Hello,

We run the hands-on programme of a small museum of light. We need a translucent light sculpture that visitors hold in one hand. Its colour should follow how they tilt and wave it, and its wings should sway visibly, at least 10 mm each way at the tips. It must work silently and look complete from every side. We need one this year, for our own use.

Between sessions it stands by itself on a table, and must not fall if the table slopes by 10 degrees. At night it goes under a round glass cover, 420 mm across and 300 mm high inside. Children use it too, so please keep it under 300 g.

Visitors will wave it briskly; allow for 2 g. They also grab things anywhere, so a 10 N squeeze on any part of the body should do no damage. It is used indoors and in the dry.

A session lasts 3 hours. Our rule for objects in visitors' hands is a single 3.7 V rechargeable cell and an average draw of no more than 1.5 W. It must charge from an ordinary USB-C lead without being opened, with the light off, in the 14 hours between closing and opening.

Our media tutor will change the circuit and the program during the year, and wants to do so without a soldering iron. If an outer piece gets creased, we would like to take it off and replace it by hand.

Cost matters moderately: this is a middling product, neither a toy nor a showpiece. It will be made by our exhibition workshop, which builds displays and simple electronics. One piece cannot pay for a mould, and one person will put it together at a bench.

Regards,
Programme office

**Design reasoning**

**What the hand and the glass cover decide**

The glass cover limits the radius to 210 mm and the height to 300 mm. Three hours at 1.5 W is 4.5 Wh, or 1.2 Ah at 3.7 V. The cell and a circuit that can be re-plugged will weigh about 90 g, so they belong at the foot, and the head must be very light.

The wings come first. Three small servos at only 0.1 A each would take 3 × 0.1 × 3.7 = 1.1 W of my 1.5 W, and they would be heard. So nothing drives the wings: they are springy, and the visitor's hand moves them. Two wings would vanish when seen from the side. Three, 120 degrees apart, look complete all round.

For the body I compare a printed translucent shell with bent sheet. A tube 80 mm across, 245 mm high and 1.2 mm thick weighs π × 80 × 245 × 1.2 × 0.00127 = 94 g before it has any wings. Frosted PET sheet spreads the light, springs, needs no mould and can lock into itself. I use it for every body piece. The laser cuts the blanks, and all bends are made over warm forms before anything is fitted.

**A column that stays open**

A closed tube would be stiff, but it would shut in the circuit. I choose one long blank instead: a floor with a front and a rear panel folded up from it. The panels lean together, and a round tab 37 mm wide goes through a 34 mm slit at the top. The tab has to be bowed to enter, and springs flat behind the slit. Its top is 245 mm above the table. The foot is 76 mm wide, and the panels taper to 45 mm where the head sits.

The column is 0.8 mm thick. I estimate 41 MPa beside its longest slits in a 2 g wave, where only 13 mm of panel width is left, against a yield of about 55 MPa. At 0.5 mm the same load gives 41 × (0.8/0.5)² = 105 MPa, which fails.

A collar, 78 mm across and 97 mm high, stands on the tapered edges. Alone it could be squeezed loose, so a flat bulkhead lies in its foot, 108 mm up. This struts the panels apart with its edges and has tenons through both. Four hammer heads, 10 mm wide, button through 8 mm slits in the collar. They show on the outside, and I accept that.

**Wings that are woven**

Each wing and its loop are one blank of 0.5 mm sheet with a fringe of twelve strips at each end. The upper strips, seven and six, cross each other and leave through slits in the opposite walls, and their own spring holds them. The lower strips, five and six, run straight out as two bands. A keeper plate slides over both, with slits of 0.4 mm that grip the 0.5 mm sheet.

All the loop's curves use one warm tube of 24 mm radius. Springing such a curve flat strains the sheet by 0.5 / (2 × 24) = 1.04 %, which I expect it to recover from when the loop is opened for weaving. In 0.8 mm sheet it would be 1.67 %, so the loops stay thin. Where the fringes cross, six strips of each are cut to about half their width, from above in one fringe and from below in the other, so they mesh without twisting.

The tips reach 187 mm from the axis. I allow 6 degrees of sway about a line through the loop. The tip is 118 mm beyond that line, so it moves 118 × sin 6° = 12 mm each way.

**Light, cell and circuit**

The light is an addressable strip with 60 pixels a metre in a silicone sleeve, held by clips cut and bent from the panels. It bears no radius under 20 mm, so a turn at the top needs 40 mm. The panels are less than 20 mm apart there. I cut the strip into 16 pixels for the front and 11 for the rear, and link them with three cores.

The program holds the strip to 0.25 A on average. With 0.1 A for the electronics, the draw from a freshly charged cell, at 4.2 V, is 0.35 × 4.2 = 1.47 W. With 0.3 A for the strip it would be 0.4 × 4.2 = 1.68 W, which is too much. A 2 Ah pouch cell then gives 2 / 0.35 = 5.7 hours on paper. The strip wants at least 3.5 V, so the last part of the charge is not usable. If the program fails, a resettable fuse holds 0.5 A and trips at 1 A.

The tutor's wish settles the circuit: a half-size solderless breadboard with a bought controller module and a small sensor board plugged in. The sensor board carries the USB-C socket, and the accelerometer and the fuse, which are not drawn. Pushing a charging lead in would tilt it on its pins, so two tongues of the board sit in slots of the sheet around it.

The floor's sides fold up into a trough. The cell lies there unglued, with 0.7 mm to swell and a foam pad against sliding, under a cover that stands on its own skirts and carries the breadboard. Four barbs of the trough press on the breadboard's top. A belt of sheet, the sleeve, wraps the floor and the circuit and closes with its own tab. Its windows show the boards and leave the charging socket free.

A toggle switch sits in the front panel, 44 mm up. It feeds the strip, the sensor and the controller's enable pin, but not the charger, so the cell charges with the light off. That panel is springy: I estimate that it moves 8 to 10 mm under a 3 N push on the lever. The switch's feed is therefore stranded wire in a slack bow. The strip's lead is tied to a tongue of the cover, so a snag on its outer loop doesn't pull on the strip's solder pads.

**Putting it together**

1. Cut and warm-bend all sheet pieces.
2. Plug the boards into the breadboard.
3. Lay the cell, cover and breadboard in the trough, left edge first, with the USB socket through its wall.
4. Fit the switch, slip the strip under its clips, solder its lead and links, and tie the lead.
5. Raise the bulkhead between the panels, close the top lock and wrap the sleeve.
6. Wrap and button the collar, weave the loops and press them onto it, and slide on the keepers.
7. Plug in the cell last, through the sleeve's window, so nothing is soldered live.

**Against the brief**

- Glass cover: met. The wing tips sweep a circle 374 mm across, and the height is 245 mm.
- Held in one hand, also by children: to be tested. Just below the collar the column is 45 mm wide and about 63 mm deep; if that is too big for small hands, the panels must come closer together there.
- Mass: met, at an estimated 230 g against 300 g.
- Silent: there is no drive to hear; whether the woven sheet rustles in a wave is to be tested.
- Complete from every side: met, with three wings.
- Sway of 10 mm: 12 mm by design; whether a normal wave reaches it is to be tested.
- Colour follows the movement: the sensor and strip allow it; the program is to be tested.
- Table slope of 10 degrees: to be tested. It stands on the flat of the sleeve, which reaches 27 mm to each side. With the centre of mass taken as 90 mm up, it starts to tip at atan(27/90) = 17 degrees, less whatever the springy column leans.
- Wave at 2 g: to be tested, at the estimated 41 MPa against 55.
- Squeeze of 10 N anywhere: missed. At the collar's foot the bulkhead takes it, but the open panels below have no strut. At 80 mm up, I estimate that 5 N closes them by 18 mm, and 7.5 N already brings the slit ends to about 54 MPa. That is the price of the open column, and showing visitors where to hold it is no cure, since they grab it anywhere. Before release the panels need a second strut below the bulkhead; its height, and the stress at its own slits under 10 N and in a 2 g wave, have to be worked out, and it will make the circuit harder to reach. The model doesn't have this strut yet. The collar above its foot and the loops have no sum for 10 N so far, and need one too.
- Three hours: met on paper, with 5.7 hours at the mean current, less the part of the charge below 3.5 V.
- Single 3.7 V cell: met.
- Average of 1.5 W: met on paper, and the mean over three hours is to be tested. It is 0.35 × 4.2 = 1.47 W with the cell freshly charged, and 0.35 × 3.7 = 1.3 W at 3.7 V. The price is a sixth less light than 0.3 A would give.
- Charging: met on paper. 2 Ah at 0.2 A takes 10 of the 14 hours, which leaves 4 for the slow finish, with the sleeve closed and the switch off. At night the glass cover stands on three loose rubber pads, 30 mm across and 6 mm thick, which come with the sculpture, so a lead up to 5 mm thick passes under its rim. The pads are not drawn.
- Circuit changes without solder: met for the jumpers. To change the controller, the strip above it must be eased aside; the sensor board comes out only with the breadboard, since its tongues lie in closed slots. The strip and switch leads unplug from the circuit, but are soldered at their far ends. A new strip or switch therefore needs an iron: missed, until those ends and the links between the strip's two lengths get plugs as well, which the model doesn't have. A new program goes in through the controller's own USB socket, which faces inward; whether a plug reaches it with the sleeve open is to be tested.
- Outer pieces replaced by hand: met for keepers, loops, collar and sleeve, though two wires that pass through the sleeve's window must be unplugged first. Missed for the column, which carries the switch, the strip and the circuit, so all of these must come off it first. I see no cheap way round this, so I ask the museum: may the workshop replace this one piece?
- Cost: not costed. There is no mould, and the sheet is cheap; the hand weaving takes the time.
- One person at a bench: to be tested, above all where the panels are held spread while the bulkhead goes in.

design.py (build123d, millimetres) builds the pieces and their assembly, and ends with product, the parts list, where each made piece names the folder of its shop programs. Its other words: bodies: what moves as one, the first standing still; joins: how the copies of a body hold; joints: a tree, each at 0 in the pose drawn; holds_by: the pair that keeps a setting, or hand, or load; cables: drawn only; order: each copy with the way it comes from, and how far; show: about six seconds of the product at work; flexes: a piece that bends as the hinge; in_place: wound, tied or threaded where it sits; yearly: how many are made in a year; spec: the ratings, loads, sizes and flows of such a product. Part 1 of 2:

FILE: design.py
import math
from functools import cache
from typing import NamedTuple

from build123d import *


# ---------------------------------------------------------------- sizes
# Each sheet piece is drawn as a flat blank and then formed. A row of bends is
# (flat run before it, angle, radius of the middle surface, skew of its line).
SHEET = 0.5  # thickness of the frosted sheet
HALF = SHEET / 2
SLIT = 0.8
LOCK_SLIT = 1.4  # where the sleeve's tab crosses its flap at a slant
CORNER_R = 1  # on the stiffer corners that a hand meets

# Column: floor, front panel and rear panel of one blank
COLUMN_T = 0.8  # a heavier sheet, since it carries the head
COLUMN_HALF = COLUMN_T / 2
FLOOR = 51  # middle of the floor to each fold
FOLD_R = 2
FRONT_ROWS = [(FLOOR, 74, FOLD_R), (12, 22, 60), (15, 26, 60), (44, -15.5, 60), (85, 29.5, 25)]
REAR_ROWS = [(FLOOR, 88, FOLD_R), (14, 10, 120), (14, 15, 75), (50, -20, 80)]
FOOT_W, TOP_W = 76, 37  # between them the collar stands on the panels' tapered edges
NECK_AT = 250  # along the blank, where the panels stop narrowing
FLAP_W, FLAP_L, FLAP_END = 50, 20, 7
TAB_RISE, TAB_NECK, TAB_SLIT = 21, 13, 34
TAB_GAP = 2.2
DASH_L, DASH_PITCH, DASHES = 4, 6.5, 11  # perforation of each fold
SWITCH_AT, SWITCH_HOLE, SWITCH_SLIT = 96.5, 6.2, 17
KEY_W, KEY_DEEP = 0.8, 0.4  # fits the keyway of the M6 bush
BRIDGE_W = 10
CLIP_ANGLE, LIP_ANGLE, CLIP_R, CLIP_PLAY = 55, 45, 1.2, 0.2  # its ramp and its lip, and the strip's room between them
CLIP_REACH = 9.5  # from the strip's middle to the cut, in a clip without a lip
BRIDGE_GRIP, CLIP_FREE = 0.15, 8  # it squeezes the strip by so much on each face, and is bent so many degrees further than it sits
LOW_BRIDGE, UPPER_BRIDGE = 96, 215  # along the blank; each panel has an upper one inside the head
FRONT_SPAN, REAR_SPAN, SHORT_SPAN = 32, 26, 24  # lengths of their slits

# Bulkhead in the collar's foot: it struts the panels apart, keeps the collar round and locks it on
BULKHEAD_Z, BULKHEAD_PLAY = 108, 0.15  # level with the upper slit of a bridge in each panel
TENON_L, TENON_SLIT = 5, 1.6  # its tenons cross that slit at a slant
NOTCH_W, NOTCH_DEEP = 13.5, 5  # a way for each length of the strip
BUTTONS = (45, 135, 225, 315)
BUTTON_NECK, BUTTON_HEAD, BUTTON_H, BUTTON_SLIT = 5, 10, 2, (8, 1)

# Collar
COLLAR_R, COLLAR_Z, COLLAR_H = 39, 104, 97
COLLAR_ROWS = [(0, 324, COLLAR_R), (1, -54, 6)]
COLLAR_TAIL, COLLAR_LIP = 41, 1.5  # its two ends
FLARE_ROWS = [(2, -15, 30)]  # the long end springs outward
TONGUE_Z, TONGUE_NECK, TONGUE_SLIT, TONGUE_HEAD = 60, 10, 16, 20

# Loops with their wings
WINGS = (-30, 90, 210)
LOOP_Z, LOOP_IN, DROOP = 183, 21, 5
LOOP_R = 24
WALL_ROWS = [(10, 104, LOOP_R, -4.5)]
STRIPS, STRIP_PITCH, EDGE_STRIP, STRIP_L = 12, 6.8, 9, 129
LOOP_H = (STRIPS - 2) * STRIP_PITCH + 2 * EDGE_STRIP
ROOT = 68  # middle of the blank to the start of the slits
WOVEN = {-1: 7, 1: 6}  # upper strips of each fringe that are woven; the others make the wing
FRINGE_RUN, FRINGE_SKEW, FRINGE_TURN = 4, -6, {-1: 127, 1: 133}  # all woven strips of a fringe are rolled in one arc
FRINGE_DIP = 3  # the slit under them runs square to the form, and starts so much lower
WOVEN_L = {-1: STRIP_L, 1: 118}  # the shorter band ends behind the other
WAIST_R, WAIST_PLAY = 12, 0.6  # where the fringes cross, each strip is halved instead of twisted
KNEE_AT, KNEE_STEP, KNEE_R = 41, 3, 40  # from there the strips taper instead of lapping over each other
TIP_PITCH, RIM_TIP = 3.4, 7
GATES, GATE_LEAN = {-1: 48.3, 1: 56}, 8.5  # a slit in each wall, through which the woven strips leave
GATE_TOP, GATE_FOOT = 28, -30
GATE_W = 3  # the strips part its lips; it is cut as wide as they stand
APRON_FOOT = 5  # lower edge of the wall inside the collar
HOOK_AT, BARB, BARB_L = -34, 3, 6  # barb that catches in the collar
SWAY, SWAY_AT = 6, 50  # a wing's elastic swing, about a line through its loop

# Keepers
KEEPER_L, KEEPER_END, KEEPER_MID = 100, 38, 58
KEEPER_OUT, KEEPER_DOWN = 121, 24  # from the loop's inner wall and its middle
KEEPER_SLIT_L, KEEPER_SLIT_W = 80, 0.4  # narrower than the sheet, so that its lips grip the band

# Trough folded up from the column's floor, with the cell in it and the breadboard on its cover
BREAD_L, BREAD_W, BREAD_H, BREAD_Y = 82.5, 55, 8.5, -9  # standard half size
BACKING = 0.8
CELL_T, CELL_W, CELL_L, CELL_BOARD = 4, 50, 80, 4  # size 405080
CELL_LEADS_X, CELL_LEADS = 20.5, 3  # where its leads leave
SWELL = 0.7  # free height over the cell
PAD_FOAM = (20, 40, 1)  # keeps the cell from sliding
CELL_Z = SHEET + COLUMN_T
COVER_Z = CELL_Z + CELL_T + SWELL
BREAD_Z = COVER_Z + COLUMN_T + BACKING
BREAD_TOP = BREAD_Z + BREAD_H
TROUGH_R, TROUGH_PLAY, TROUGH_L, RELIEF = 1.2, 0.2, 76, 1
TROUGH_SIDE = BREAD_W / 2 + TROUGH_PLAY + COLUMN_HALF
CATCH_ANGLE, CATCH_LIP, CATCH_GRIP = 150, 1.5, 0.15  # four barbs that press on the breadboard's top
COVER_PLAY = 0.3
END_SKIRTS, SIDE_SKIRT = {-1: (-4, 13), 1: (-10, 13)}, (22, 38)  # the cover stands on the floor all round the cell
STOP_X, STOP_W, STOP_H = 19, 10, 7  # tabs at the breadboard's ends
POST_W, EYE_RIM, EYE_PLAY = 13, 3.5, 0.4  # one of them rises to an eye for the strip's tail
HOLD_RIM, HOLD_PLAY = 3.5, 0.1  # another, and a wall of the trough, have a slot that holds the sensor board down
ANCHOR_W, ANCHOR_L, ANCHOR_AT = 5, 11, 7.5  # a tongue bent out of the post, level with the breadboard: the strip's lead is tied to it

# Sleeve, a belt round the column's floor and the breadboard
SLEEVE_R, SLEEVE_PLAY = 2, 0.1
SLEEVE_SIDE = TROUGH_SIDE + COLUMN_HALF + SLEEVE_PLAY + HALF
SLEEVE_ROWS = [(SLEEVE_SIDE - SLEEVE_R, 90, SLEEVE_R), (14, 65, 28)]
SLEEVE_L, SLEEVE_TOP_L, WINDOW_L, WINDOW_SILL, WINDOW_END = 80, 48, 42, 33, 70
WINDOW_STEP = 58  # so far up, the left window is longer, round the wall of the charging socket
SLEEVE_TAB, SLEEVE_TAB_NECK, SLEEVE_TAB_SLIT = 30, 20, 27

# LED strip in its silicone sleeve: one length for each panel, linked under the top lock
FRONT_PIXELS, REAR_PIXELS, PIXEL_PITCH, PIXEL, PIXEL_H = 16, 11, 1000 / 60, 5, 1.6
CHIP, CHIP_AT = (0.8, 1.6, 0.8), 4.2  # the capacitor beside each pixel
FLEX_W, FLEX_T, FLEX_BACK = 10, 0.3, 1.1
PAD_L, PAD_W, PAD_T, PAD_PITCH = 4, 1.7, 0.1, 2.8
TUBE_W, TUBE_T, TUBE_WALL = 12.5, 4, 0.8
CAP_L, CAP_WALL = 12, 1
STRIP_R = 20  # the least radius that the strip bears
RUN_Z, RISER_Y = 31.5, -48
RUN_OFFSET, RUN_SKEW = 13.8, 3.5
TAIL_ROWS = [(22, 57, STRIP_R, 10)]  # the tail springs against the rear panel
TAIL_END, REAR_FOOT = 54, 33  # to the tail's end from the middle of the floor, to the rear length's foot from the low bridge
LIFT_L, LIFT_ANGLE, LIFT_R = 25, 6, 60  # a capped end stands off its panel
FOOT_ROWS = [(6, 17, LIFT_R)]

# Boards on the breadboard's grid
GRID, PIN, PIN_OUT, PIN_TAIL = 2.54, 0.64, 6, 3  # standard 0.1 inch headers
ROWS, HOLE = 30, 1
COLUMNS = dict(zip("abcdefghij", [k * GRID for k in (-5.5, -4.5, -3.5, -2.5, -1.5, 1.5, 2.5, 3.5, 4.5, 5.5)]))
RAILS = [k * GRID for k in (-9.5, -8.5, 8.5, 9.5)]
PCB = 1.6
PCB_Z = BREAD_TOP + GRID
CONTROLLER_L, CONTROLLER_W, CONTROLLER_ROW = 50.8, 22.86, 15  # Feather outline, first pin's row
SENSOR_W, SENSOR_L, SENSOR_R = 18, 30, 1
SIDE_TONGUE, FRONT_TONGUE = (3, 11.5), (5, 4.5)  # across and along; they reach through the slots, and the first carries the charging socket
SENSOR_ROW, SENSOR_PINS, SENSOR_HEADER_X, SENSOR_HEADER_Y = 6, 6, 6, -0.65  # its header's first pin, in column b
STEADY_PINS, STEADY_AT = 2, -10.5  # two more stand in the rail, against the plugs' push
HEADER_HOLE = 1
PH_PITCH, PH_PIN, PH_HOLE, PH_H, PH_DEEP, PH_NOSE = 2, 0.5, 0.75, 4.8, 7.6, 6.25  # JST PH plugs and sockets
SOCKET_X, SOCKET_Y = -4, PH_NOSE - SENSOR_L / 2
USB_W, USB_H, USB_DEEP, USB_WALL = 8.94, 3.2, 7.3, 0.3  # USB type C receptacle
USB_X, USB_Y, USB_NOSE = -9, 9.3, 3.7  # the charging socket looks out of the sleeve's left window
USB_LEGS, USB_LEG_SPAN, USB_SLOT = (0.8, -3), 8.64, (1.2, 0.6)  # GCT USB4125
BATTERY_SOCKET_Y = -14.5  # along the controller

# Miniature toggle switch, M6 x 0.75 bush
BUSH_D, BUSH_L, BUSH_PITCH, PIVOT = 6, 9, 0.75, 6.9
CASE_L, CASE_W, CASE_H = 13.2, 7.9, 9.7
STRAP_W, STRAP_L, STRAP_T = 6, 5.5, 0.2  # steel straps on the case's sides
LEVER_L, LEVER_TIP, THROW = 10.5, 3, 25
LUG_PITCH, LUG_W, LUG_T, LUG_L = 4.7, 2, 0.8, 4.2
NUT_AF, NUT_T = 8, 2
WASHER_D, WASHER_HOLE, WASHER_T, WASHER_TEETH = 11, 6.4, 0.7, 8  # DIN 6797 J, behind the panel

# Wires; the cell is ordered with leads 220 long
LEAD_D, CORE_D, CORE_PITCH = 1.4, 1.2, 1.3
SPLICE_D, SPLICE_L = 3.6, 11
TIE_W, TIE_T, TIE_HEAD_L, TIE_HEAD_W, TIE_HEAD_H = 2.5, 1, 5, 4.7, 3.6  # cable tie 2.5 x 100
TIE_BUNDLE, LEAD_W = 3.8, 3 * CORE_D  # it is drawn into the strip's three cores, which lie side by side on the tongue
LINK_Y, LINK_Z, LINK_R = 11, 200, 4  # the bow of the three cores between the strip's lengths

LOW, ON_EDGE = (Align.CENTER, Align.CENTER, Align.MIN), (Align.CENTER, Align.MIN)
FAR = 600


# ---------------------------------------------------------------- forming
class Bend(NamedTuple):
    """A rolled bend. start lies on the line where it begins, with x across it."""
    start: Location
    angle: float
    radius: float

    @property
    def width(self):
        return math.radians(abs(self.angle)) * self.radius

    def roll(self, part=1.0):
        axis = self.start * Pos(Z=math.copysign(self.radius, self.angle))
        return axis * Rot(Y=-self.angle * part) * Pos(X=-self.width * part) * axis.inverse()


def bends(rows, side=1, start=Location()):
    """The bends of rows, one after the other toward +x or -x of the blank."""
    chain, start = [], start * Rot(Z=90 - 90 * side)
    for run, angle, radius, *skew in rows:
        skew = sum(skew)
        chain.append(Bend(start * Pos(X=run) * Rot(Z=-side * skew), angle, radius))
        start = start * Pos(X=run + chain[-1].width / math.cos(math.radians(skew)))
    return chain


def folded(chain, x, y=0, z=0):
    """Where a spot of the blank lies once the sheet is formed."""
    spot, place = Pos(x, y, z), Location()
    for bend in chain:
        place = place * bend.roll(min(max((bend.start.inverse() * spot).position.X / bend.width, 0), 1))
    return place * spot


def patch(x0, x1, y0=-FAR, y1=FAR):
    return Face(Wire.make_polygon([(x0, y0), (x1, y0), (x1, y1), (x0, y1)]))


def within(faces, window):
    return [part for face in faces if (common := face.intersect(window)) for part in common.faces()]


def wrapped(face, angle, radius, z0, z1):
    """A face that lies across a bend, wrapped on the bend's cylinder."""
    r, box = math.copysign(radius, angle), face.bounding_box()

    def lay(p, z):
        return Vector((r - z) * math.sin(p.X / r), p.Y, r - (r - z) * math.cos(p.X / r))

    def trace(edge, z):
        span = edge.bounding_box().size
        if span.X < 1e-5:
            return Edge.make_line(lay(edge @ 0, z), lay(edge @ 1, z))
        count = 8 + round(12 * span.X / radius)
        return Edge.make_spline([lay(edge @ (k / count), z) for k in range(count + 1)])

    corners = [(box.min.Y - 1, z0), (box.max.Y + 1, z0), (box.max.Y + 1, z1), (box.min.Y - 1, z1)]
    section = Face(Wire.make_polygon([lay(Vector(-0.5, y), z) for y, z in corners]))
    body = Solid.revolve(section, abs(angle) + math.degrees(1 / radius), Axis((0, 0, r), (0, -r, 0)))
    points, triangles = face.tessellate(0.1)
    widest = max(triangles, key=lambda t: (points[t[1]] - points[t[0]]).cross(points[t[2]] - points[t[0]]).length)
    inside = lay(sum((points[k] for k in widest), Vector()) / 3, (z0 + z1) / 2)
    for wire in face.wires():
        knife = Shell([Face.make_surface_from_curves(trace(e, z0 - HALF), trace(e, z1 + HALF)) for e in wire.edges()])
        body = next(part for part in body.split(knife, keep=Keep.ALL).solids() if part.is_inside(inside))
    return body


def formed(faces, chain, z0=-HALF, z1=HALF):
    """The solids that faces of a blank become under a chain of bends."""
    def flat(parts):
        return [place * Pos(Z=z0) * Solid.extrude(part, (0, 0, z1 - z0)) for part in parts]

    solids, place = [], Location()
    for bend in chain:
        solids += flat(within(faces, bend.start * patch(-FAR, 0)))
        for zone in within(faces, bend.start * patch(0, bend.width)):
            solids.append(place * bend.start * wrapped(bend.start.inverse() * zone, bend.angle, bend.radius, z0, z1))
        faces, place = within(faces, bend.start * patch(bend.width, FAR)), place * bend.roll()
    return solids + flat(faces)


def regions(blank, chains, fingers=()):
    """A blank parted into its two halves and the fingers that bend on their own, each with its chain."""
    rest = blank.cut(*[window for window, _ in fingers]) if fingers else blank
    halves = [(within(rest.faces(), patch(0, side * FAR)), chain) for side, chain in chains.items()]
    return halves + [(within(blank.faces(), window), chain) for window, chain in fingers]


def sheet_piece(parts, z0=-HALF, z1=HALF):
    first, *others = [solid for faces, chain in parts for solid in formed(faces, chain, z0, z1)]
    return first.fuse(*others, glue=True, tol=1e-4)


def tangent(chain, x, lift=0, way=1):
    """The line of a flat stretch, seen from the side."""
    spot = folded(chain, x, 0, lift)
    return Axis(spot.position, spot.x_axis.direction * way)


def meet(a, b):
    """How far along line a it crosses line b."""
    return (b.position - a.position).cross(b.direction).Y / a.direction.cross(b.direction).Y


def solve(error, low, high):
    for _ in range(30):
        middle = (low + high) / 2
        low, high = (middle, high) if error(middle) * error(low) > 0 else (low, middle)
    return middle


def end_of(rows):
    return sum(run + math.radians(abs(angle)) * radius for run, angle, radius in rows)


def both_edges(points):
    return [*points, *[(x, -y) for x, y in reversed(points)]]


def panel_at(side, z, face=-COLUMN_HALF):
    """How far along the blank a face of a panel reaches a height."""
    return solve(lambda x: (COLUMN * folded(PANELS[side], side * x, 0, face)).position.Z - z, FLOOR, NECK_AT)


# ---------------------------------------------------------------- places
COLUMN = Pos(Z=SHEET + COLUMN_HALF) * Rot(Z=90)
PANELS = {-1: bends(FRONT_ROWS, -1), 1: bends(REAR_ROWS)}
FRONT_END, REAR_END = end_of(FRONT_ROWS), end_of(REAR_ROWS)
FLAP_LINE, TAB_LINE = tangent(PANELS[-1], -FRONT_END, way=-1), tangent(PANELS[1], REAR_END)
FLAP_AT, TAB_AT = FRONT_END + meet(FLAP_LINE, TAB_LINE), REAR_END + meet(TAB_LINE, FLAP_LINE)
FRONT_BRIDGE, REAR_BRIDGE = [panel_at(side, BULKHEAD_Z, 0) - BRIDGE_W / 2 for side in PANELS]
SEAT_BRIDGES = {-FRONT_BRIDGE: FRONT_SPAN, REAR_BRIDGE: REAR_SPAN}
BRIDGES = {**SEAT_BRIDGES, **dict.fromkeys((-UPPER_BRIDGE, LOW_BRIDGE, UPPER_BRIDGE), SHORT_SPAN)}
BULKHEAD = Pos(Z=BULKHEAD_Z)
SWITCH = COLUMN * folded(PANELS[-1], -SWITCH_AT, 0, COLUMN_HALF + WASHER_T) * Rot(X=180)

COLLAR = Plane((-COLLAR_R, 0, COLLAR_Z), x_dir=(0, 1, 0), z_dir=(1, 0, 0)).location
RING = {-1: bends(FLARE_ROWS, -1), 1: bends(COLLAR_ROWS)}

LOOPS = [Rot(Z=wing) * Pos(Z=LOOP_Z) * Rot(Y=DROOP) * Plane((LOOP_IN, 0, 0), x_dir=(0, 1, 0), z_dir=(1, 0, 0)).location for wing in WINGS]
WALLS = {side: bends(WALL_ROWS, side) for side in (-1, 1)}
FRINGES = {side: WALLS[side] + bends([(FRINGE_RUN, turn, LOOP_R, FRINGE_SKEW)], side, Pos(side * ROOT)) for side, turn in FRINGE_TURN.items()}

BAND = Plane(folded(WALLS[1], ROOT))
KEEPER_TILT = math.degrees(math.atan(BAND.z_dir.Y / BAND.z_dir.Z))  # so that both slits are parallel
KEEPER = Pos(0, -KEEPER_DOWN, KEEPER_OUT) * Rot(X=-KEEPER_TILT)
KEEPER_SLIT_X = (BAND.origin - KEEPER.position).dot(BAND.z_dir) / BAND.z_dir.X

SLEEVE = Pos(0, BREAD_Y, HALF)
HOOPS = {side: bends(SLEEVE_ROWS, side) for side in (-1, 1)}
SLEEVE_LOCK = end_of(SLEEVE_ROWS) + meet(tangent(HOOPS[1], end_of(SLEEVE_ROWS)), Axis.Z)


class Length(NamedTuple):
    """A length of LED strip, with its line in the flat. Data runs toward +x."""
    place: Location
    line: Location
    runs: dict
    first: float
    pixels: int

    @property
    def ends(self):
        return {-1: self.first, 1: self.first + self.pixels * PIXEL_PITCH}

    def at(self, x, y=0, z=0):
        spot = self.line * Pos(x, y)
        return folded(self.runs[1 if spot.position.X > 0 else -1], spot.position.X, spot.position.Y, z) * Rot(spot.orientation)


def following(here, lines, length):
    """The rows that lead a strip from line to line, and lift its end off the last."""
    rows = []
    for line, radius in lines:
        turn = math.atan2(here.direction.cross(line.direction).Y, here.direction.dot(line.direction))
        corner, setback = meet(here, line), radius * math.tan(abs(turn) / 2)
        rows.append((corner - setback, math.degrees(turn) * math.copysign(1, -length), radius))
        here = Axis(here.position + here.direction * corner + line.direction * setback, line.direction)
    return rows + [(abs(length) - end_of(rows) - LIFT_L, LIFT_ANGLE, LIFT_R)]


def front_length():
    """From under the top lock down the front panel, through the sleeve, and up to its tail."""
    level, first = RUN_Z - COLUMN.position.Z, TAIL_END - FRONT_PIXELS * PIXEL_PITCH
    rows = following(Axis((0, 0, level), (-1, 0, 0)), [
        (Axis((RISER_Y, 0, 0), (0, 0, 1)), STRIP_R),
        (tangent(PANELS[-1], -FRONT_BRIDGE, ON_PANEL, -1), 2 * STRIP_R),
        (tangent(PANELS[-1], -NECK_AT, ON_PANEL, -1), FRONT_ROWS[3][2] + ON_PANEL),
    ], first)
    return Length(Pos(Z=level) * COLUMN, Pos(Y=RUN_OFFSET) * Rot(Z=RUN_SKEW), {-1: bends(rows, -1), 1: bends(TAIL_ROWS)}, first, FRONT_PIXELS)


def rear_length():
    """From the foot of the rear panel up to under the top lock."""
    rows = following(tangent(PANELS[1], LOW_BRIDGE, ON_PANEL), [
        (tangent(PANELS[1], REAR_BRIDGE, ON_PANEL), REAR_ROWS[2][2] - ON_PANEL),
        (tangent(PANELS[1], NECK_AT, ON_PANEL), REAR_ROWS[3][2] + ON_PANEL),
    ], REAR_PIXELS * PIXEL_PITCH - REAR_FOOT)
    runs = {-1: bends(FOOT_ROWS, -1), 1: bends(rows)}
    return Length(COLUMN * folded(PANELS[1], LOW_BRIDGE, 0, ON_PANEL), Location(), runs, -REAR_FOOT, REAR_PIXELS)


ON_PANEL = COLUMN_HALF + TUBE_T / 2 - BRIDGE_GRIP
FRONT, REAR = front_length(), rear_length()


def row_y(row):
    return (row - (ROWS + 1) / 2) * GRID


BREADBOARD = Pos(0, BREAD_Y, BREAD_Z)
CELL = Pos(0, BREAD_Y - CELL_L / 2, CELL_Z)
COVER = Pos(0, BREAD_Y, COVER_Z + COLUMN_HALF)
CONTROLLER = Pos((COLUMNS["c"] + COLUMNS["i"]) / 2, BREAD_Y + row_y(CONTROLLER_ROW + 7.5), PCB_Z)
CONTROLLER_PINS = [(4 * GRID, (k - 7.5) * GRID) for k in range(16)] + [(-4 * GRID, (k - 7.5) * GRID) for k in range(4, 16)]
BATTERY_SOCKET = Pos(PH_NOSE - CONTROLLER_W / 2, BATTERY_SOCKET_Y, PCB) * Rot(Z=-90)
SENSOR = Pos(COLUMNS["b"] - SENSOR_HEADER_X, BREAD_Y + row_y(SENSOR_ROW) - SENSOR_HEADER_Y, PCB_Z)
SENSOR_HEADER = Pos(SENSOR_HEADER_X, SENSOR_HEADER_Y + (SENSOR_PINS - 1) * GRID / 2)
STEADY_HEADER = Pos(RAILS[1] - SENSOR.position.X, BREAD_Y + STEADY_AT * GRID - SENSOR.position.Y)
UNDER = Rot(Y=180)  # headers hang under their boards
CHARGE_SOCKET = Pos(USB_X, USB_Y, PCB) * Rot(Z=-90)
CHARGE_LEGS = [CHARGE_SOCKET * Pos(way * USB_LEG_SPAN / 2, -y) * Rot(Z=90) for way in (1, -1) for y in USB_LEGS]
STRIP_SOCKET = Pos(SOCKET_X, SOCKET_Y, PCB)
SIDE_HOLD = SENSOR.position.Y + (SENSOR_L - SIDE_TONGUE[1]) / 2  # the middles of the board's two tongues
FRONT_HOLD = SENSOR.position.X + (SENSOR_W - FRONT_TONGUE[0]) / 2
SOCKET_WALL_L = SIDE_TONGUE[1] + 2 * HOLD_RIM


# ---------------------------------------------------------------- column
def collar_reach(side, x, radius, face=0):
    """Half the width at which a panel reaches a radius about the column's axis."""
    return math.sqrt(radius**2 - folded(PANELS[side], side * x, 0, face).position.X ** 2)


def panel_edge(side):
    """One straight taper from the foot, on which the collar stands, then the neck."""
    seat = panel_at(side, COLLAR_Z)
    return [(FLOOR, FOOT_W / 2), (seat, collar_reach(side, seat, COLLAR_R - HALF, -COLUMN_HALF)), (NECK_AT, TOP_W / 2)]


def trough_rows():
    """A side of the trough rises from the floor, and its barbs turn in and down on the breadboard."""
    turn = math.radians(CATCH_ANGLE)
    tip = (TROUGH_R - COLUMN_HALF) * math.sin(turn) + CATCH_LIP * math.cos(turn)
    return [(0, 90, TROUGH_R), (BREAD_TOP - CATCH_GRIP - tip - COLUMN.position.Z - TROUGH_R, CATCH_ANGLE, TROUGH_R)]


def flange(height):
    """The length of blank that a square bend turns into a flange of that height."""
    return height + TROUGH_R * (math.pi / 2 - 1)


def up_trough(z):
    """How far out from the blank's middle line a side of the trough reaches a height."""
    return TROUGH_SIDE - TROUGH_R + flange(z - COLUMN.position.Z)


def trough_edge():
    """The floor's edge: a waist for the sleeve, and in it a side of the trough with a barb at each end."""
    root, waist = TROUGH_SIDE - TROUGH_R, SLEEVE_L / 2 + COVER_PLAY
    high = root + end_of(trough_rows()) + CATCH_LIP
    half = [(WINDOW_L / 2, up_trough(COVER_Z)), (WINDOW_L / 2, high), (TROUGH_L / 2, high), (TROUGH_L / 2, root - RELIEF), (waist, root - RELIEF), (waist, FOOT_W / 2)]
    return [*[(BREAD_Y - x, y) for x, y in reversed(half)], *[(BREAD_Y + x, y) for x, y in half]]


@cache
def column_blank():
    flap_end, tab_centre = FLAP_AT + FLAP_END, TAB_AT + TAB_RISE - TOP_W / 2
    front = [*panel_edge(-1), (flap_end - FLAP_L, TOP_W / 2), (flap_end - FLAP_L, FLAP_W / 2), (flap_end, FLAP_W / 2)]
    edge = [*[(-x, y) for x, y in reversed(front)], *trough_edge(), *panel_edge(1), (tab_centre, TOP_W / 2)]
    with BuildSketch() as blank:
        Polygon(*both_edges(edge)[::-1], align=None)
        fillet([v for v in blank.vertices() if v.X < -NECK_AT and abs(v.Y) > TOP_W / 2 + 1], CORNER_R)
        fillet([v for v in blank.vertices() if math.isclose(abs(v.Y), TROUGH_SIDE - TROUGH_R - RELIEF)], RELIEF)  # the ends of the floor's waist
        with Locations((tab_centre, 0)):
            Circle(TOP_W / 2)
        with Locations((TAB_AT, TOP_W / 2), (TAB_AT, -TOP_W / 2)):  # notches behind the round tab
            Rectangle(TAB_GAP, TOP_W - TAB_NECK, mode=Mode.SUBTRACT)
        with Locations((-FLAP_AT, 0)):
            Rectangle(TAB_GAP, TAB_SLIT, mode=Mode.SUBTRACT)
        with Locations((-SWITCH_AT, 0)):
            Circle(SWITCH_HOLE / 2, mode=Mode.SUBTRACT)
            Rectangle(SLIT, SWITCH_SLIT, mode=Mode.SUBTRACT)  # star cut
            Rectangle(SWITCH_HOLE, SLIT, align=(Align.MAX, Align.CENTER), mode=Mode.SUBTRACT)
            with Locations((BUSH_D / 2 - KEY_DEEP, 0)):
                Rectangle(1, KEY_W, align=(Align.MIN, Align.CENTER))
        with GridLocations(2 * (FLOOR + 1.2), DASH_PITCH, 2, DASHES):
            Rectangle(SLIT, DASH_L, mode=Mode.SUBTRACT)
        for x, span in BRIDGES.items():
            up = math.copysign(BRIDGE_W / 2, x)
            for at, width in ((x - up, SLIT), (x + up, TENON_SLIT if x in SEAT_BRIDGES else SLIT)):
                with Locations((at, 0 if x in SEAT_BRIDGES else strip_across(x))):
                    SlotOverall(span, width, rotation=90, mode=Mode.SUBTRACT)
            with Locations((x, clip_end(x))):
                SlotCenterToCenter(BRIDGE_W, SLIT, mode=Mode.SUBTRACT)
        with Locations((SIDE_HOLD, up_trough(COVER_Z))):  # the wall round the charging socket, parted from the barb beside it
            Rectangle(SOCKET_WALL_L + 2 * SLIT, FOOT_W, align=ON_EDGE, mode=Mode.SUBTRACT)
            Rectangle(SOCKET_WALL_L, PCB_Z + PCB + USB_H + HOLD_RIM - COVER_Z, align=ON_EDGE)
        fillet(blank.vertices().group_by(Axis.Y)[-1], CORNER_R)
        with Locations((SIDE_HOLD, up_trough(PCB_Z - HOLD_PLAY))):
            Rectangle(SIDE_TONGUE[1] + 2 * TROUGH_PLAY, PCB + 2 * HOLD_PLAY, align=ON_EDGE, mode=Mode.SUBTRACT)
        with Locations(((SENSOR * CHARGE_SOCKET).position.Y, up_trough(PCB_Z + PCB))):
            Rectangle(USB_W + 2 * TROUGH_PLAY, USB_H + HOLD_PLAY, align=ON_EDGE, mode=Mode.SUBTRACT)
    return blank.sketch


def strip_across(bridge):
    """How far from the middle of a bridge the strip passes."""
    def on_blank(x):
        return ((COLUMN * folded(PANELS[-1], bridge)).inverse() * FRONT.place * FRONT.at(x)).position
    return on_blank(solve(lambda x: on_blank(x).X, FRONT.first, RISER_Y)).Y if bridge < 0 else 0


def clip_end(x):
    """Where a bridge is cut across. A stub that is left carries a tenon of the bulkhead."""
    far = (BRIDGES[x] - SLIT) / 2
    return min(strip_across(x) + CLIP_REACH, far) if x in SEAT_BRIDGES else strip_across(x) + far


def clip(x):
    """A bridge's window in the blank and its bends: up a ramp, over the strip's back and, where no notch of the bulkhead keeps the strip, down to a lip."""
    turn = math.radians(CLIP_ANGLE)
    ramp = (2 * ON_PANEL - 2 * CLIP_R * (1 - math.cos(turn))) / math.sin(turn)
    root = strip_across(x) - (TUBE_W + CLIP_PLAY) / 2 - 2 * CLIP_R * math.sin(turn) - ramp * math.cos(turn)
    rows = [(0, CLIP_ANGLE, CLIP_R), (ramp, -CLIP_ANGLE, CLIP_R)] + [(TUBE_W + CLIP_PLAY, -LIP_ANGLE, CLIP_R)] * (x not in SEAT_BRIDGES)
    below = [bend for bend in PANELS[1 if x > 0 else -1] if abs(bend.start.position.X) < abs(x)]
    return patch(x - BRIDGE_W / 2, x + BRIDGE_W / 2, root, clip_end(x)), below + bends(rows, start=Pos(x, root) * Rot(Z=90))


def column_regions():
    left, right = [Pos(BREAD_Y, way * (TROUGH_SIDE - TROUGH_R)) * Rot(Z=90 * way) for way in (1, -1)]
    (side, front_barb), (_, rear_barb) = bends(trough_rows(), start=left), bends(trough_rows(), start=left)  # a stroke each, since the socket's wall stands between them
    cuts = [BREAD_Y - SLEEVE_L / 2, SIDE_HOLD - (SOCKET_WALL_L + SLIT) / 2, SIDE_HOLD + (SOCKET_WALL_L + SLIT) / 2, BREAD_Y + SLEEVE_L / 2]
    fingers = [(patch(x0, x1, left.position.Y, FAR), chain) for x0, x1, chain in zip(cuts, cuts[1:], ([side, front_barb], [side], [side, rear_barb]))]
    fingers.append((right * patch(0, FAR, -SLEEVE_L / 2, SLEEVE_L / 2), bends(trough_rows(), start=right)))
    return regions(column_blank(), PANELS, [*fingers, *map(clip, BRIDGES)])


def make_column():
    with BuildPart() as column:
        add(sheet_piece(column_regions(), -COLUMN_HALF, COLUMN_HALF))
    return column.part


# ---------------------------------------------------------------- bulkhead
@cache
def bulkhead_blank():
    head = COLLAR_R + HALF + BULKHEAD_PLAY
    with BuildSketch() as blank:
        Circle(COLLAR_R - HALF - BULKHEAD_PLAY)
        with PolarLocations(head, len(BUTTONS), BUTTONS[0]):
            Rectangle(2 * BUTTON_H, BUTTON_NECK)
            RectangleRounded(BUTTON_H, BUTTON_HEAD, BUTTON_H / 3, align=(Align.MIN, Align.CENTER))
        for x, span in SEAT_BRIDGES.items():
            side = 1 if x > 0 else -1
            face = (COLUMN * folded(PANELS[side], side * panel_at(side, BULKHEAD_Z + COLUMN_HALF, COLUMN_HALF), 0, COLUMN_HALF)).position.Y
            with Locations(Pos(Y=face) * Rot(Z=90 - 90 * side)):  # its edge bears on the panel, between two horns
                Rectangle(2 * (panel_edge(side)[1][1] + BULKHEAD_PLAY), COLLAR_R, align=ON_EDGE, mode=Mode.SUBTRACT)
                RectangleRounded(span - TENON_SLIT, 2 * TENON_L, CORNER_R)
            middle = -strip_across(x)
            with Locations((middle, face)):
                RectangleRounded(NOTCH_W, 2 * NOTCH_DEEP, CLIP_PLAY, mode=Mode.SUBTRACT)
            with Locations(Pos(middle, face) * Rot(Z=90 - 90 * side)):
                Rectangle(NOTCH_W, COLLAR_R, align=ON_EDGE, mode=Mode.SUBTRACT)
    return blank.sketch


def make_bulkhead():
    with BuildPart() as bulkhead:
        extrude(bulkhead_blank(), amount=COLUMN_HALF, both=True)
    return bulkhead.part


# ---------------------------------------------------------------- cell cover
STOP_FACE = BREAD_L / 2 + TROUGH_PLAY
SIDE_ROOT, END_ROOT, STOP_ROOT = [face + COLUMN_HALF - TROUGH_R for face in (CELL_W / 2 + COVER_PLAY, CELL_L / 2 + COVER_PLAY, STOP_FACE)]
POST_X, HOLD_Z = (POST_W - STOP_W) / 2 - STOP_X, PCB_Z - COVER.position.Z
STOPS = [(-1, FRONT_HOLD, FRONT_TONGUE[0] + 2 * HOLD_RIM, HOLD_Z + PCB + HOLD_RIM), *[(way, STOP_X, STOP_W, STOP_H) for way in (-1, 1)], (1, POST_X, POST_W, STOP_H)]
ANCHOR_ROOT = STOP_ROOT + flange(BREAD_TOP - COLUMN_HALF - TROUGH_R - COVER.position.Z)
ANCHOR = bends([(STOP_ROOT, 90, TROUGH_R), (ANCHOR_ROOT - STOP_ROOT - flange(TROUGH_R), -90, TROUGH_R)], start=Rot(Z=90))
TIE = COVER * folded(ANCHOR, POST_X, ANCHOR_ROOT + ANCHOR_AT, math.sqrt(TIE_BUNDLE**2 - LEAD_W**2) / 2 - COLUMN_HALF)


def eye_corners():
    """The least and the most x and height at which the strip passes through the post."""
    def spot(x, y, z):
        return (FRONT.place * FRONT.at(x, y, z)).position - COVER.position
    corners = [(u * TUBE_W / 2, v * TUBE_T / 2, STOP_FACE + w * COLUMN_T) for u in (1, -1) for v in (1, -1) for w in (0, 1)]
    spots = [spot(solve(lambda x: spot(x, y, z).Y - face, 0, TAIL_END), y, z) for y, z, face in corners]
    return [(pick(p.X for p in spots) + way * EYE_PLAY, pick(p.Z for p in spots) + way * EYE_PLAY) for pick, way in ((min, -1), (max, 1))]


@cache
def cover_blank():
    skirt, (near, far) = flange(COVER.position.Z - CELL_Z), SIDE_SKIRT
    (x0, y0), (x1, y1) = [(x, STOP_ROOT + flange(z)) for x, z in eye_corners()]
    with BuildSketch() as blank:
        Rectangle(2 * SIDE_ROOT, 2 * END_ROOT)
        for way, front in ((1, -WINDOW_L / 2), (-1, SIDE_HOLD - BREAD_Y + SOCKET_WALL_L / 2)):  # its ears lie on the trough's sides, between the barbs
            with Locations((way * SIDE_ROOT, (front + WINDOW_L / 2) / 2)):
                RectangleRounded(2 * (TROUGH_SIDE + 2 - SIDE_ROOT), WINDOW_L / 2 - front - 2 * TROUGH_PLAY, CORNER_R)
        with GridLocations(0, near + far, 1, 2):
            Rectangle(2 * (SIDE_ROOT + skirt), far - near)
        for way, (left, right) in END_SKIRTS.items():
            with Locations(((left + right) / 2, way * END_ROOT)):
                Rectangle(right - left, 2 * skirt)
        for way, x, width, height in STOPS:
            with Locations((x, way * STOP_ROOT)):
                RectangleRounded(width, 2 * flange(height), CORNER_R)
        with Locations((FRONT_HOLD, -STOP_ROOT - flange(HOLD_Z + PCB / 2))):
            Rectangle(FRONT_TONGUE[0] + 2 * TROUGH_PLAY, PCB + 2 * HOLD_PLAY, mode=Mode.SUBTRACT)
        with Locations((POST_X, (STOP_ROOT + y0) / 2)):
            Rectangle(POST_W, y0 - STOP_ROOT)
        with Locations(((x0 + x1) / 2, (y0 + y1) / 2)):
            RectangleRounded(x1 - x0 + 2 * EYE_RIM, y1 - y0 + 2 * EYE_RIM, EYE_RIM)
            RectangleRounded(x1 - x0, y1 - y0, EYE_PLAY, mode=Mode.SUBTRACT)
        with Locations((POST_X, ANCHOR_ROOT + ANCHOR_L / 2)):  # the lead passes the post where the tongue is cut from it
            RectangleRounded(ANCHOR_W + 2 * SLIT, ANCHOR_L + 2 * SLIT, SLIT / 3, mode=Mode.SUBTRACT)
        with Locations((POST_X, ANCHOR_ROOT + ANCHOR_L / 2 - SLIT)):
            RectangleRounded(ANCHOR_W, ANCHOR_L + 2 * SLIT, SLIT / 3)
        with Locations(*[(POST_X + way * ANCHOR_W / 2, ANCHOR_ROOT + ANCHOR_AT) for way in (1, -1)]):  # a waist for the tie
            Rectangle(ANCHOR_W - LEAD_W, TIE_W + 2 * HOLD_PLAY, mode=Mode.SUBTRACT)
    return blank.sketch


def cover_regions():
    def square(turn, root, angle):
        return bends([(root, angle, TROUGH_R)], start=Rot(Z=turn))
    (near, far), clear, fingers = SIDE_SKIRT, HALF, []
    for way, (left, right) in END_SKIRTS.items():
        fingers += [(patch(way * SIDE_ROOT, way * FAR, end * (near - clear), end * (far + clear)), square(90 - 90 * way, SIDE_ROOT, -90)) for end in (1, -1)]
        fingers.append((patch(left - clear, right + clear, way * END_ROOT, way * (STOP_ROOT + STOP_H)), square(90 * way, END_ROOT, -90)))
    for way, x, width, _ in STOPS:
        fingers.append((patch(x - width / 2 - clear, x + width / 2 + clear, way * STOP_ROOT, way * FAR), square(90 * way, STOP_ROOT, 90)))
    post, _ = fingers.pop()
    tongue = Pos(POST_X, ANCHOR_ROOT) * patch(-(ANCHOR_W + SLIT) / 2, (ANCHOR_W + SLIT) / 2, -SLIT / 2, ANCHOR_L + SLIT / 2)
    fingers += [(post.fuse(patch(-FAR, 0, STOP_ROOT + 2 * STOP_H, FAR)) - tongue, ANCHOR[:1]), (tongue, ANCHOR)]
    return regions(cover_blank(), {-1: [], 1: []}, fingers)


def make_cover():
    with BuildPart() as cover:
        add(sheet_piece(cover_regions(), -COLUMN_HALF, COLUMN_HALF))
    return cover.part


def make_cell_pad():
    with BuildPart() as pad:
        with Locations((0, 0, -COLUMN_HALF)):
            Box(*PAD_FOAM, align=(Align.CENTER, Align.CENTER, Align.MAX))
    return pad.part


def make_lead_tie():
    r = TIE_BUNDLE / 2
    with BuildPart() as tie:
        with Locations((-r - TIE_T / 2, 0, -r - TIE_HEAD_H / 2)):
            Box(TIE_HEAD_L, TIE_HEAD_W, TIE_HEAD_H)
            fillet(tie.edges().filter_by(Axis.Z), TIE_HEAD_L / 5)
            fillet(tie.faces().sort_by(Axis.Z)[0].edges(), TIE_T / 3)
            Box(TIE_T * 2, TIE_W + 0.6, TIE_HEAD_H, mode=Mode.SUBTRACT)  # the slot for the tail
            Box(TIE_T, TIE_W, TIE_HEAD_H)  # the tail, cut flush
        with BuildSketch(Plane.XZ):  # the strap leaves the head sideways and comes back down into it
            Circle(r + TIE_T)
            with Locations((-(r + TIE_T) / 2, -(r + TIE_T) / 2)):
                Rectangle(r + TIE_T, r + TIE_T)
            Circle(r, mode=Mode.SUBTRACT)
            with Locations((-r / 2, -r / 2)):
                Rectangle(r, r, mode=Mode.SUBTRACT)
        extrude(amount=TIE_W / 2, both=True)
    return tie.part


# ---------------------------------------------------------------- loops and keepers
def strip_edge(k):
    """The line between strips k - 1 and k, counted from the rim."""
    return (STRIPS / 2 - k) * STRIP_PITCH if k else LOOP_H / 2


def on_collar(y, radius):
    """The spot of a loop's blank, at height y, that lies at a radius from the column's axis."""
    def error(x):
        spot = (LOOPS[0] * folded(WALLS[1], x, y)).position
        return math.hypot(spot.X, spot.Y) - radius
    return solve(error, 0, ROOT), y


def wall_spot(spot, side=1, loop=0):
    return (LOOPS[loop] * folded(WALLS[side], side * spot[0], spot[1])).position


def parting(side, k):
    """The line between woven strips k - 1 and k of a fringe: its root, its knee and its tip."""
    last, y = WOVEN[side], strip_edge(k)
    tip = (ROOT + WOVEN_L[side], strip_edge(last) + (last - k) * TIP_PITCH + (RIM_TIP - TIP_PITCH) * (k == 0))
    if k < last:
        return [(ROOT, y), (ROOT + KNEE_AT + k * KNEE_STEP, y), tip]
    past = 2 * FRINGE_RUN + FRINGES[side][-1].width
    return [(ROOT, y - FRINGE_DIP), (ROOT + past, y - FRINGE_DIP - past * math.tan(math.radians(FRINGE_SKEW))), tip]


def waist(side, k):
    """The bite that halves woven strip k where the fringes cross: from above in one fringe, from below in the other."""
    middle = (strip_edge(k) + strip_edge(k + 1) + SLIT / 2 * (k == 0)) / 2
    x = solve(lambda x: folded(FRINGES[side], side * x, middle).position.X, ROOT, ROOT + STRIP_L)
    with BuildSketch() as bite:
        Polygon(*parting(side, k + 1), *parting(side, k)[::-1], align=None)
        with Locations((x, middle + side * (WAIST_PLAY - WAIST_R))):
            Circle(WAIST_R, mode=Mode.INTERSECT)
    return bite.sketch


def loop_half(side):
    """Half of the blank, drawn toward +x: the wall, the band of the wing and the woven fringe."""
    outside, inside, foot = COLLAR_R + HALF + 0.08, COLLAR_R - HALF - 0.12, -LOOP_H / 2
    seat = solve(lambda y: wall_spot(on_collar(y, COLLAR_R)).Z - COLLAR_Z - COLLAR_H - 0.03, foot, -foot)
    last, waists = WOVEN[side], [waist(side, k) for k in range(min(WOVEN.values()))]
    with BuildSketch() as half:
        with BuildLine():
            rim = FilletPolyline((0, -foot), *parting(side, 0)[1:], radius=KNEE_R)
            Polyline(rim @ 1, *parting(side, last)[::-1], (0, foot), rim @ 0)
        make_face()
        with Locations((0, foot)):
            Rectangle(ROOT, LOOP_H, align=Align.MIN)
            Rectangle(ROOT + STRIP_L, strip_edge(last) - SLIT / 2 - foot, align=Align.MIN)
        with Locations(*[(ROOT + STRIP_L, strip_edge(k)) for k in range(last + 1, STRIPS)]):
            SlotCenterToCenter(2 * STRIP_L, SLIT, mode=Mode.SUBTRACT)
        for k in range(1, last + 1):
            root, knee, tip = map(Vector, parting(side, k))
            with BuildLine():
                FilletPolyline(root, knee, tip + (tip - knee).normalized() * SLIT * (k < last), radius=KNEE_R)
                offset(amount=SLIT / 2, side=Side.BOTH)
            make_face(mode=Mode.SUBTRACT)
        add(waists, mode=Mode.SUBTRACT)
        with Locations(Pos(GATES[side]) * Rot(Z=90 - GATE_LEAN) * Pos((GATE_TOP + GATE_FOOT) / 2)):
            SlotOverall(GATE_TOP - GATE_FOOT, GATE_W, mode=Mode.SUBTRACT)
        with BuildLine():  # the slot that sits astride the collar
            Polyline((0, foot), (0, APRON_FOOT), on_collar(APRON_FOOT, inside), on_collar(seat, inside), on_collar(seat, outside))
            ThreePointArc(*[on_collar(y, outside) for y in (seat, (seat + HOOK_AT) / 2, HOOK_AT)])
            Polyline(on_collar(HOOK_AT, outside), on_collar(HOOK_AT, COLLAR_R + HALF - BARB), on_collar(HOOK_AT - BARB_L, outside), on_collar(foot, outside), (0, foot))
        make_face(mode=Mode.SUBTRACT)
    return half.sketch


@cache
def loop_blank():
    with BuildSketch() as blank:
        add(loop_half(1))
        add(loop_half(-1).mirror(Plane.YZ))
    return blank.sketch


def loop_regions():
    fingers = []
    for side, chain in FRINGES.items():
        line = parting(side, WOVEN[side])
        corners = [*line, (FAR, line[-1][1]), (FAR, LOOP_H), (ROOT - FRINGE_RUN, LOOP_H), (ROOT - FRINGE_RUN, line[0][1])]
        fingers.append((Face(Wire.make_polygon([(side * x, y) for x, y in corners[::side]])), chain))
    return regions(loop_blank(), WALLS, fingers)


def make_loop():
    with BuildPart() as loop:
        add(sheet_piece(loop_regions()))
    return loop.part

@cache
def keeper_blank():
    with BuildSketch() as blank:
        Polygon((KEEPER_MID / 2, 0), (KEEPER_END / 2, KEEPER_L / 2), (-KEEPER_END / 2, KEEPER_L / 2), (-KEEPER_MID / 2, 0), align=None)
        mirror(about=Plane.XZ)
        fillet([v for v in blank.vertices() if abs(v.Y) > 1], CORNER_R)
        with GridLocations(2 * KEEPER_SLIT_X, 0, 2, 1):
            SlotOverall(KEEPER_SLIT_L, KEEPER_SLIT_W, rotation=90, mode=Mode.SUBTRACT)
    return blank.sketch


def make_keeper():
    with BuildPart() as keeper:
        extrude(keeper_blank(), amount=HALF, both=True)
    return keeper.part


# ---------------------------------------------------------------- collar
def on_ring(spot):
    """The spot of the collar's blank that lies at a point of the product."""
    return math.radians((180 - math.degrees(math.atan2(spot.Y, spot.X))) % 360) * COLLAR_R, spot.Z - COLLAR_Z


@cache
def collar_blank():
    end = end_of(COLLAR_ROWS)
    lip, tail = tangent(RING[1], end), tangent(RING[-1], -COLLAR_TAIL)
    cross, slit_at = end + meet(lip, tail), meet(tail, lip) - COLLAR_TAIL
    hook = on_collar(HOOK_AT, COLLAR_R)
    hooks = [on_ring(wall_spot(hook, side, k)) for k in range(len(WINGS)) for side in WALLS]
    with BuildSketch() as blank:
        with Locations((-COLLAR_TAIL, 0)):
            Rectangle(COLLAR_TAIL + end + COLLAR_LIP, COLLAR_H, align=Align.MIN)
        fillet(blank.vertices().group_by(Axis.X)[0], CORNER_R)
        with Locations((end, TONGUE_Z)):  # round tab that closes the ring
            Rectangle(cross - end + SHEET, TONGUE_NECK, align=(Align.MIN, Align.CENTER))
        with BuildLine(Pos(cross + SHEET, TONGUE_Z)):
            head = CenterArc((0, 0), TONGUE_HEAD / 2, -90, 180)
            Line(head @ 1, head @ 0)
        make_face()
        with Locations((slit_at, TONGUE_Z)):
            Rectangle(2 * SHEET, TONGUE_SLIT, mode=Mode.SUBTRACT)
        with Locations(*[(x, y + 0.15) for x, y in hooks]):  # catches for the loops
            Rectangle(2, BARB_L + 0.5, align=(Align.CENTER, Align.MAX), mode=Mode.SUBTRACT)
        with Locations(*[on_ring((BULKHEAD * Rot(Z=angle) * Pos(COLLAR_R)).position) for angle in BUTTONS]):  # buttonholes for the bulkhead
            SlotOverall(*BUTTON_SLIT, mode=Mode.SUBTRACT)
    return blank.sketch


def collar_regions():
    return regions(collar_blank(), RING)


def make_collar():
    with BuildPart() as collar:
        add(sheet_piece(collar_regions()))
    return collar.part


# ---------------------------------------------------------------- sleeve
@cache
def sleeve_blank():
    shoulder, flap_end = end_of(SLEEVE_ROWS[:1]) + SLEEVE_ROWS[1][0], SLEEVE_LOCK + FLAP_END
    tab_foot, tab_centre = SLEEVE_LOCK - 3, SLEEVE_LOCK + 2
    edge = [(-flap_end, SLEEVE_TOP_L / 2), (-tab_foot, SLEEVE_TOP_L / 2), (-shoulder, SLEEVE_L / 2), (shoulder, SLEEVE_L / 2), (tab_foot, SLEEVE_TOP_L / 2), (tab_foot, SLEEVE_TAB / 2), (tab_centre, SLEEVE_TAB / 2)]
    with BuildSketch() as blank:
        Polygon(*both_edges(edge)[::-1], align=None)
        with Locations((tab_centre, 0)):
            Circle(SLEEVE_TAB / 2)
        with Locations((SLEEVE_LOCK, SLEEVE_TAB / 2), (SLEEVE_LOCK, -SLEEVE_TAB / 2)):
            Rectangle(LOCK_SLIT, SLEEVE_TAB - SLEEVE_TAB_NECK, mode=Mode.SUBTRACT)
        with Locations((-SLEEVE_LOCK, 0)):
            Rectangle(LOCK_SLIT, SLEEVE_TAB_SLIT, mode=Mode.SUBTRACT)
        with GridLocations(WINDOW_END + WINDOW_SILL, 0, 2, 1):
            Rectangle(WINDOW_END - WINDOW_SILL, WINDOW_L, mode=Mode.SUBTRACT)
        with Locations((-(WINDOW_STEP + WINDOW_SILL) / 2, SIDE_HOLD - BREAD_Y)):
            Rectangle(WINDOW_STEP - WINDOW_SILL, SOCKET_WALL_L + 2 * SLIT, mode=Mode.SUBTRACT)
    return blank.sketch


def sleeve_regions():
    return regions(sleeve_blank(), HOOPS)


def make_sleeve():
    with BuildPart() as sleeve:
        add(sheet_piece(sleeve_regions()))
    return sleeve.part


# ---------------------------------------------------------------- LED strip
def strip_band(strip, width, z0, z1):
    band = strip.line * patch(*strip.ends.values(), -width / 2, width / 2)
    return sheet_piece(regions(band, strip.runs), z0, z1)


def make_strip_tube(strip=FRONT):
    with BuildPart() as tube:
        add(strip_band(strip, TUBE_W, -TUBE_T / 2, TUBE_T / 2))
        add(strip_band(strip, TUBE_W - 2 * TUBE_WALL, TUBE_WALL - TUBE_T / 2, TUBE_T / 2 - TUBE_WALL), mode=Mode.SUBTRACT)
    return tube.part


def make_strip_flex(strip=FRONT):
    with BuildPart() as flex:
        add(strip_band(strip, FLEX_W, FLEX_BACK - FLEX_T, FLEX_BACK))
    return flex.part


def make_strip_leds(strip=FRONT):
    pixels = [strip.first + (k + 0.5) * PIXEL_PITCH for k in range(strip.pixels)]
    with BuildPart() as leds:  # 5050 packages, each with its capacitor
        with Locations(*[strip.at(x, 0, FLEX_BACK - FLEX_T - PIXEL_H) for x in pixels]):
            Box(PIXEL, PIXEL, PIXEL_H, align=LOW)
            Cylinder(2, 0.2, align=LOW, mode=Mode.SUBTRACT)
        with Locations(*[strip.at(x + CHIP_AT, 0, FLEX_BACK - FLEX_T - CHIP[2]) for x in pixels]):
            Box(*CHIP, align=LOW)
    return leds.part


def make_strip_pads(strip=FRONT):
    with BuildPart() as pads:  # supply, data and ground at each cutting line, on both faces
        spots = [(k * PAD_PITCH, z) for k in (-1, 0, 1) for z in (FLEX_BACK - FLEX_T - PAD_T, FLEX_BACK)]
        with Locations(*[strip.at(strip.first + k * PIXEL_PITCH, *spot) for k in range(1, strip.pixels) for spot in spots]):
            Box(PAD_L, PAD_W, PAD_T, align=LOW)
        with Locations(*[strip.at(end - way * PAD_L / 4, *spot) for way, end in strip.ends.items() for spot in spots]):  # halved at the cut ends
            Box(PAD_L / 2, PAD_W, PAD_T, align=LOW)
    return pads.part


def make_strip_caps(strip=FRONT, wired=(-1,)):
    with BuildPart() as caps:
        for way, end in strip.ends.items():
            with Locations(strip.at(end + way * (2 * CAP_WALL - CAP_L / 2))):
                Box(CAP_L, TUBE_W + 2 * CAP_WALL, TUBE_T + 2 * CAP_WALL)
        fillet(caps.edges(), 0.6)
        for way, end in strip.ends.items():
            with Locations(strip.at(end - way * CAP_L / 2)):
                Box(CAP_L, TUBE_W, TUBE_T, mode=Mode.SUBTRACT)
        with Locations(*[strip.at(strip.ends[way], k * PAD_PITCH) * Rot(Y=90) for way in wired for k in (-1, 0, 1)]):  # the cores go in here
            Cylinder(CORE_D / 2 + 0.1, 6 * CAP_WALL, mode=Mode.SUBTRACT)
    return caps.part


def make_rear_tube():
    return make_strip_tube(REAR)


def make_rear_flex():
    return make_strip_flex(REAR)


def make_rear_leds():
    return make_strip_leds(REAR)


def make_rear_pads():
    return make_strip_pads(REAR)


def make_rear_caps():
    return make_strip_caps(REAR, (-1, 1))


# ---------------------------------------------------------------- breadboard and cell
def contact_groups():
    """The holes that each spring clip serves."""
    names = list(COLUMNS)
    terminals = [[(COLUMNS[c], row_y(row)) for c in half] for row in range(1, ROWS + 1) for half in (names[:5], names[5:])]
    return terminals + [[(x, k * GRID) for k in range(-14, 15) if k % 6 != 3] for x in RAILS]


def clip_frames():
    for holes in contact_groups():
        (x0, y0), (x1, y1) = holes[0], holes[-1]
        yield Location(((x0 + x1) / 2, (y0 + y1) / 2, 0), (0, 0, 90 * (x0 == x1))), x1 - x0 + y1 - y0 + 1.6


def make_breadboard():
    with BuildPart() as body:
        Box(BREAD_W, BREAD_L, BREAD_H, align=LOW)
        with Locations((0, 0, BREAD_H)):  # centre channel
            Box(3, BREAD_L, 5, mode=Mode.SUBTRACT)
        with Locations(*[(way * 7 * GRID, 0, BREAD_H) for way in (1, -1)]):  # seams of the rail strips
            Box(0.4, BREAD_L, 1, mode=Mode.SUBTRACT)
        with GridLocations(18 * GRID, BREAD_L, 2, 2):  # sockets for the next board's keys
            Box(3, 2, 4.5, align=LOW, mode=Mode.SUBTRACT)
        extrude(Sketch([frame * patch(-long / 2, long / 2, -0.8, 0.8) for frame, long in clip_frames()]), amount=BREAD_H - 1.5, mode=Mode.SUBTRACT)
        with Locations(*[(x, y, BREAD_H) for holes in contact_groups() for x, y in holes]):
            Box(HOLE, HOLE, 4, mode=Mode.SUBTRACT)
    return body.part


def make_breadboard_clips():
    with BuildPart() as clips:
        extrude(Sketch([frame * patch(-long / 2, long / 2, -0.55, 0.55) for frame, long in clip_frames()]), amount=BREAD_H - 1.5)
        jaws = [frame * Pos(Z=0.3) * patch(-long / 2, long / 2, 0.02 - PIN / 2, PIN / 2 - 0.02) for frame, long in clip_frames()]
        extrude(Sketch(jaws), amount=BREAD_H, mode=Mode.SUBTRACT)
    return clips.part


def make_breadboard_backing():
    with BuildPart() as backing:
        with Locations((0, 0, -BACKING)):
            Box(BREAD_W - 0.5, BREAD_L - 0.5, BACKING, align=LOW)
    return backing.part


def make_cell():
    with BuildPart() as cell:
        Box(CELL_W, CELL_L - CELL_BOARD, CELL_T, align=(Align.CENTER, Align.MIN, Align.MIN))
        fillet(cell.edges().filter_by(Axis.Y), 1.2)
        chamfer(cell.faces().sort_by(Axis.Y)[0].edges(), 0.4)
    return cell.part


def make_cell_guard():
    with BuildPart() as guard:  # protection board under tape
        with Locations((0, CELL_L - CELL_BOARD / 2, CELL_T / 2)):
            Box(CELL_W - 1.5, CELL_BOARD, CELL_T - 1)
        fillet(guard.edges().filter_by(Axis.X), 0.6)
    return guard.part


# ---------------------------------------------------------------- boards, headers and plugs
def header_bar(spots):
    """A breakaway header's bar, on the board's face."""
    with BuildPart() as bar:
        with BuildSketch():
            with Locations(*spots):
                Rectangle(GRID, GRID)
                Rectangle(PIN, PIN, mode=Mode.SUBTRACT)
            with Locations(*[(x, y + GRID / 2) for (x, y), (next_x, _) in zip(spots, spots[1:]) if x == next_x]):
                with GridLocations(GRID, 0, 2, 1):
                    Rectangle(GRID / 4, GRID / 4, rotation=45, mode=Mode.SUBTRACT)
        extrude(amount=GRID)
    return bar.part


def header_pins(spots):
    with BuildPart() as pins:
        with Locations(*[(x, y, -PIN_TAIL) for x, y in spots]):
            Box(PIN, PIN, PIN_TAIL + GRID + PIN_OUT, align=LOW)
    return pins.part


def make_controller():
    with BuildPart() as board:
        with BuildSketch():
            RectangleRounded(CONTROLLER_W, CONTROLLER_L, GRID)
            with GridLocations(7 * GRID, 18 * GRID, 2, 2):
                Circle(GRID / 2, mode=Mode.SUBTRACT)
            with Locations(*CONTROLLER_PINS):
                Circle(HEADER_HOLE / 2, mode=Mode.SUBTRACT)
        extrude(amount=PCB)
        with Locations((0, CONTROLLER_L / 2 - 11, PCB)):  # radio module's carrier
            Box(15, 20, 0.8, align=LOW)
        with Locations((5, -12, PCB), (5, -6, PCB)):  # reset and boot buttons
            Box(3.5, 4.5, 1.4, align=LOW)
            Cylinder(1, 2, align=LOW)
        with Locations((-4, -5, PCB), (0, -5, PCB), (-2, 0, PCB)):  # charger, regulator, power switch
            Box(1.6, 2.9, 1.1, align=LOW)
    return board.part


def make_controller_shields():
    with BuildPart() as shields:
        with Locations((0, CONTROLLER_L / 2 - 13, PCB + 0.8)):
            Box(14, 15, 1.6, align=LOW)
        with BuildSketch(Plane.XZ.offset(CONTROLLER_L / 2 + 1)):  # its own USB socket, for the bench
            with Locations((0, PCB + USB_H / 2)):
                SlotOverall(USB_W, USB_H)
                SlotOverall(USB_W - 2 * USB_WALL, USB_H - 2 * USB_WALL, mode=Mode.SUBTRACT)
        extrude(amount=-USB_DEEP)
    return shields.part


def make_controller_bars():
    return header_bar([(-x, y) for x, y in CONTROLLER_PINS])


def make_controller_pins():
    return header_pins([(-x, y) for x, y in CONTROLLER_PINS])


def ph_poles(poles):
    return [(k - (poles - 1) / 2) * PH_PITCH for k in range(poles)]


def ph_socket(poles, at=Location(), legs=0):
    """JST PH side-entry socket, its mouth toward -y."""
    with BuildPart() as socket:
        with Locations(at * Pos(Y=PH_DEEP / 2 - PH_NOSE)):
            Box(poles * PH_PITCH + 1.9, PH_DEEP, PH_H, align=LOW)
        with Locations(at * Pos(0, 2.5 - PH_NOSE, 0.5)):
            Box(poles * PH_PITCH + 0.7, 5, PH_H - 1, align=LOW, mode=Mode.SUBTRACT)
            Box(1.6, 5, PH_H, align=LOW, mode=Mode.SUBTRACT)  # keyway
        if legs:
            with Locations(*[at * Pos(x, 0, -legs) for x in ph_poles(poles)]):
                Box(PH_PIN, PH_PIN, legs, align=LOW)
    return socket.part
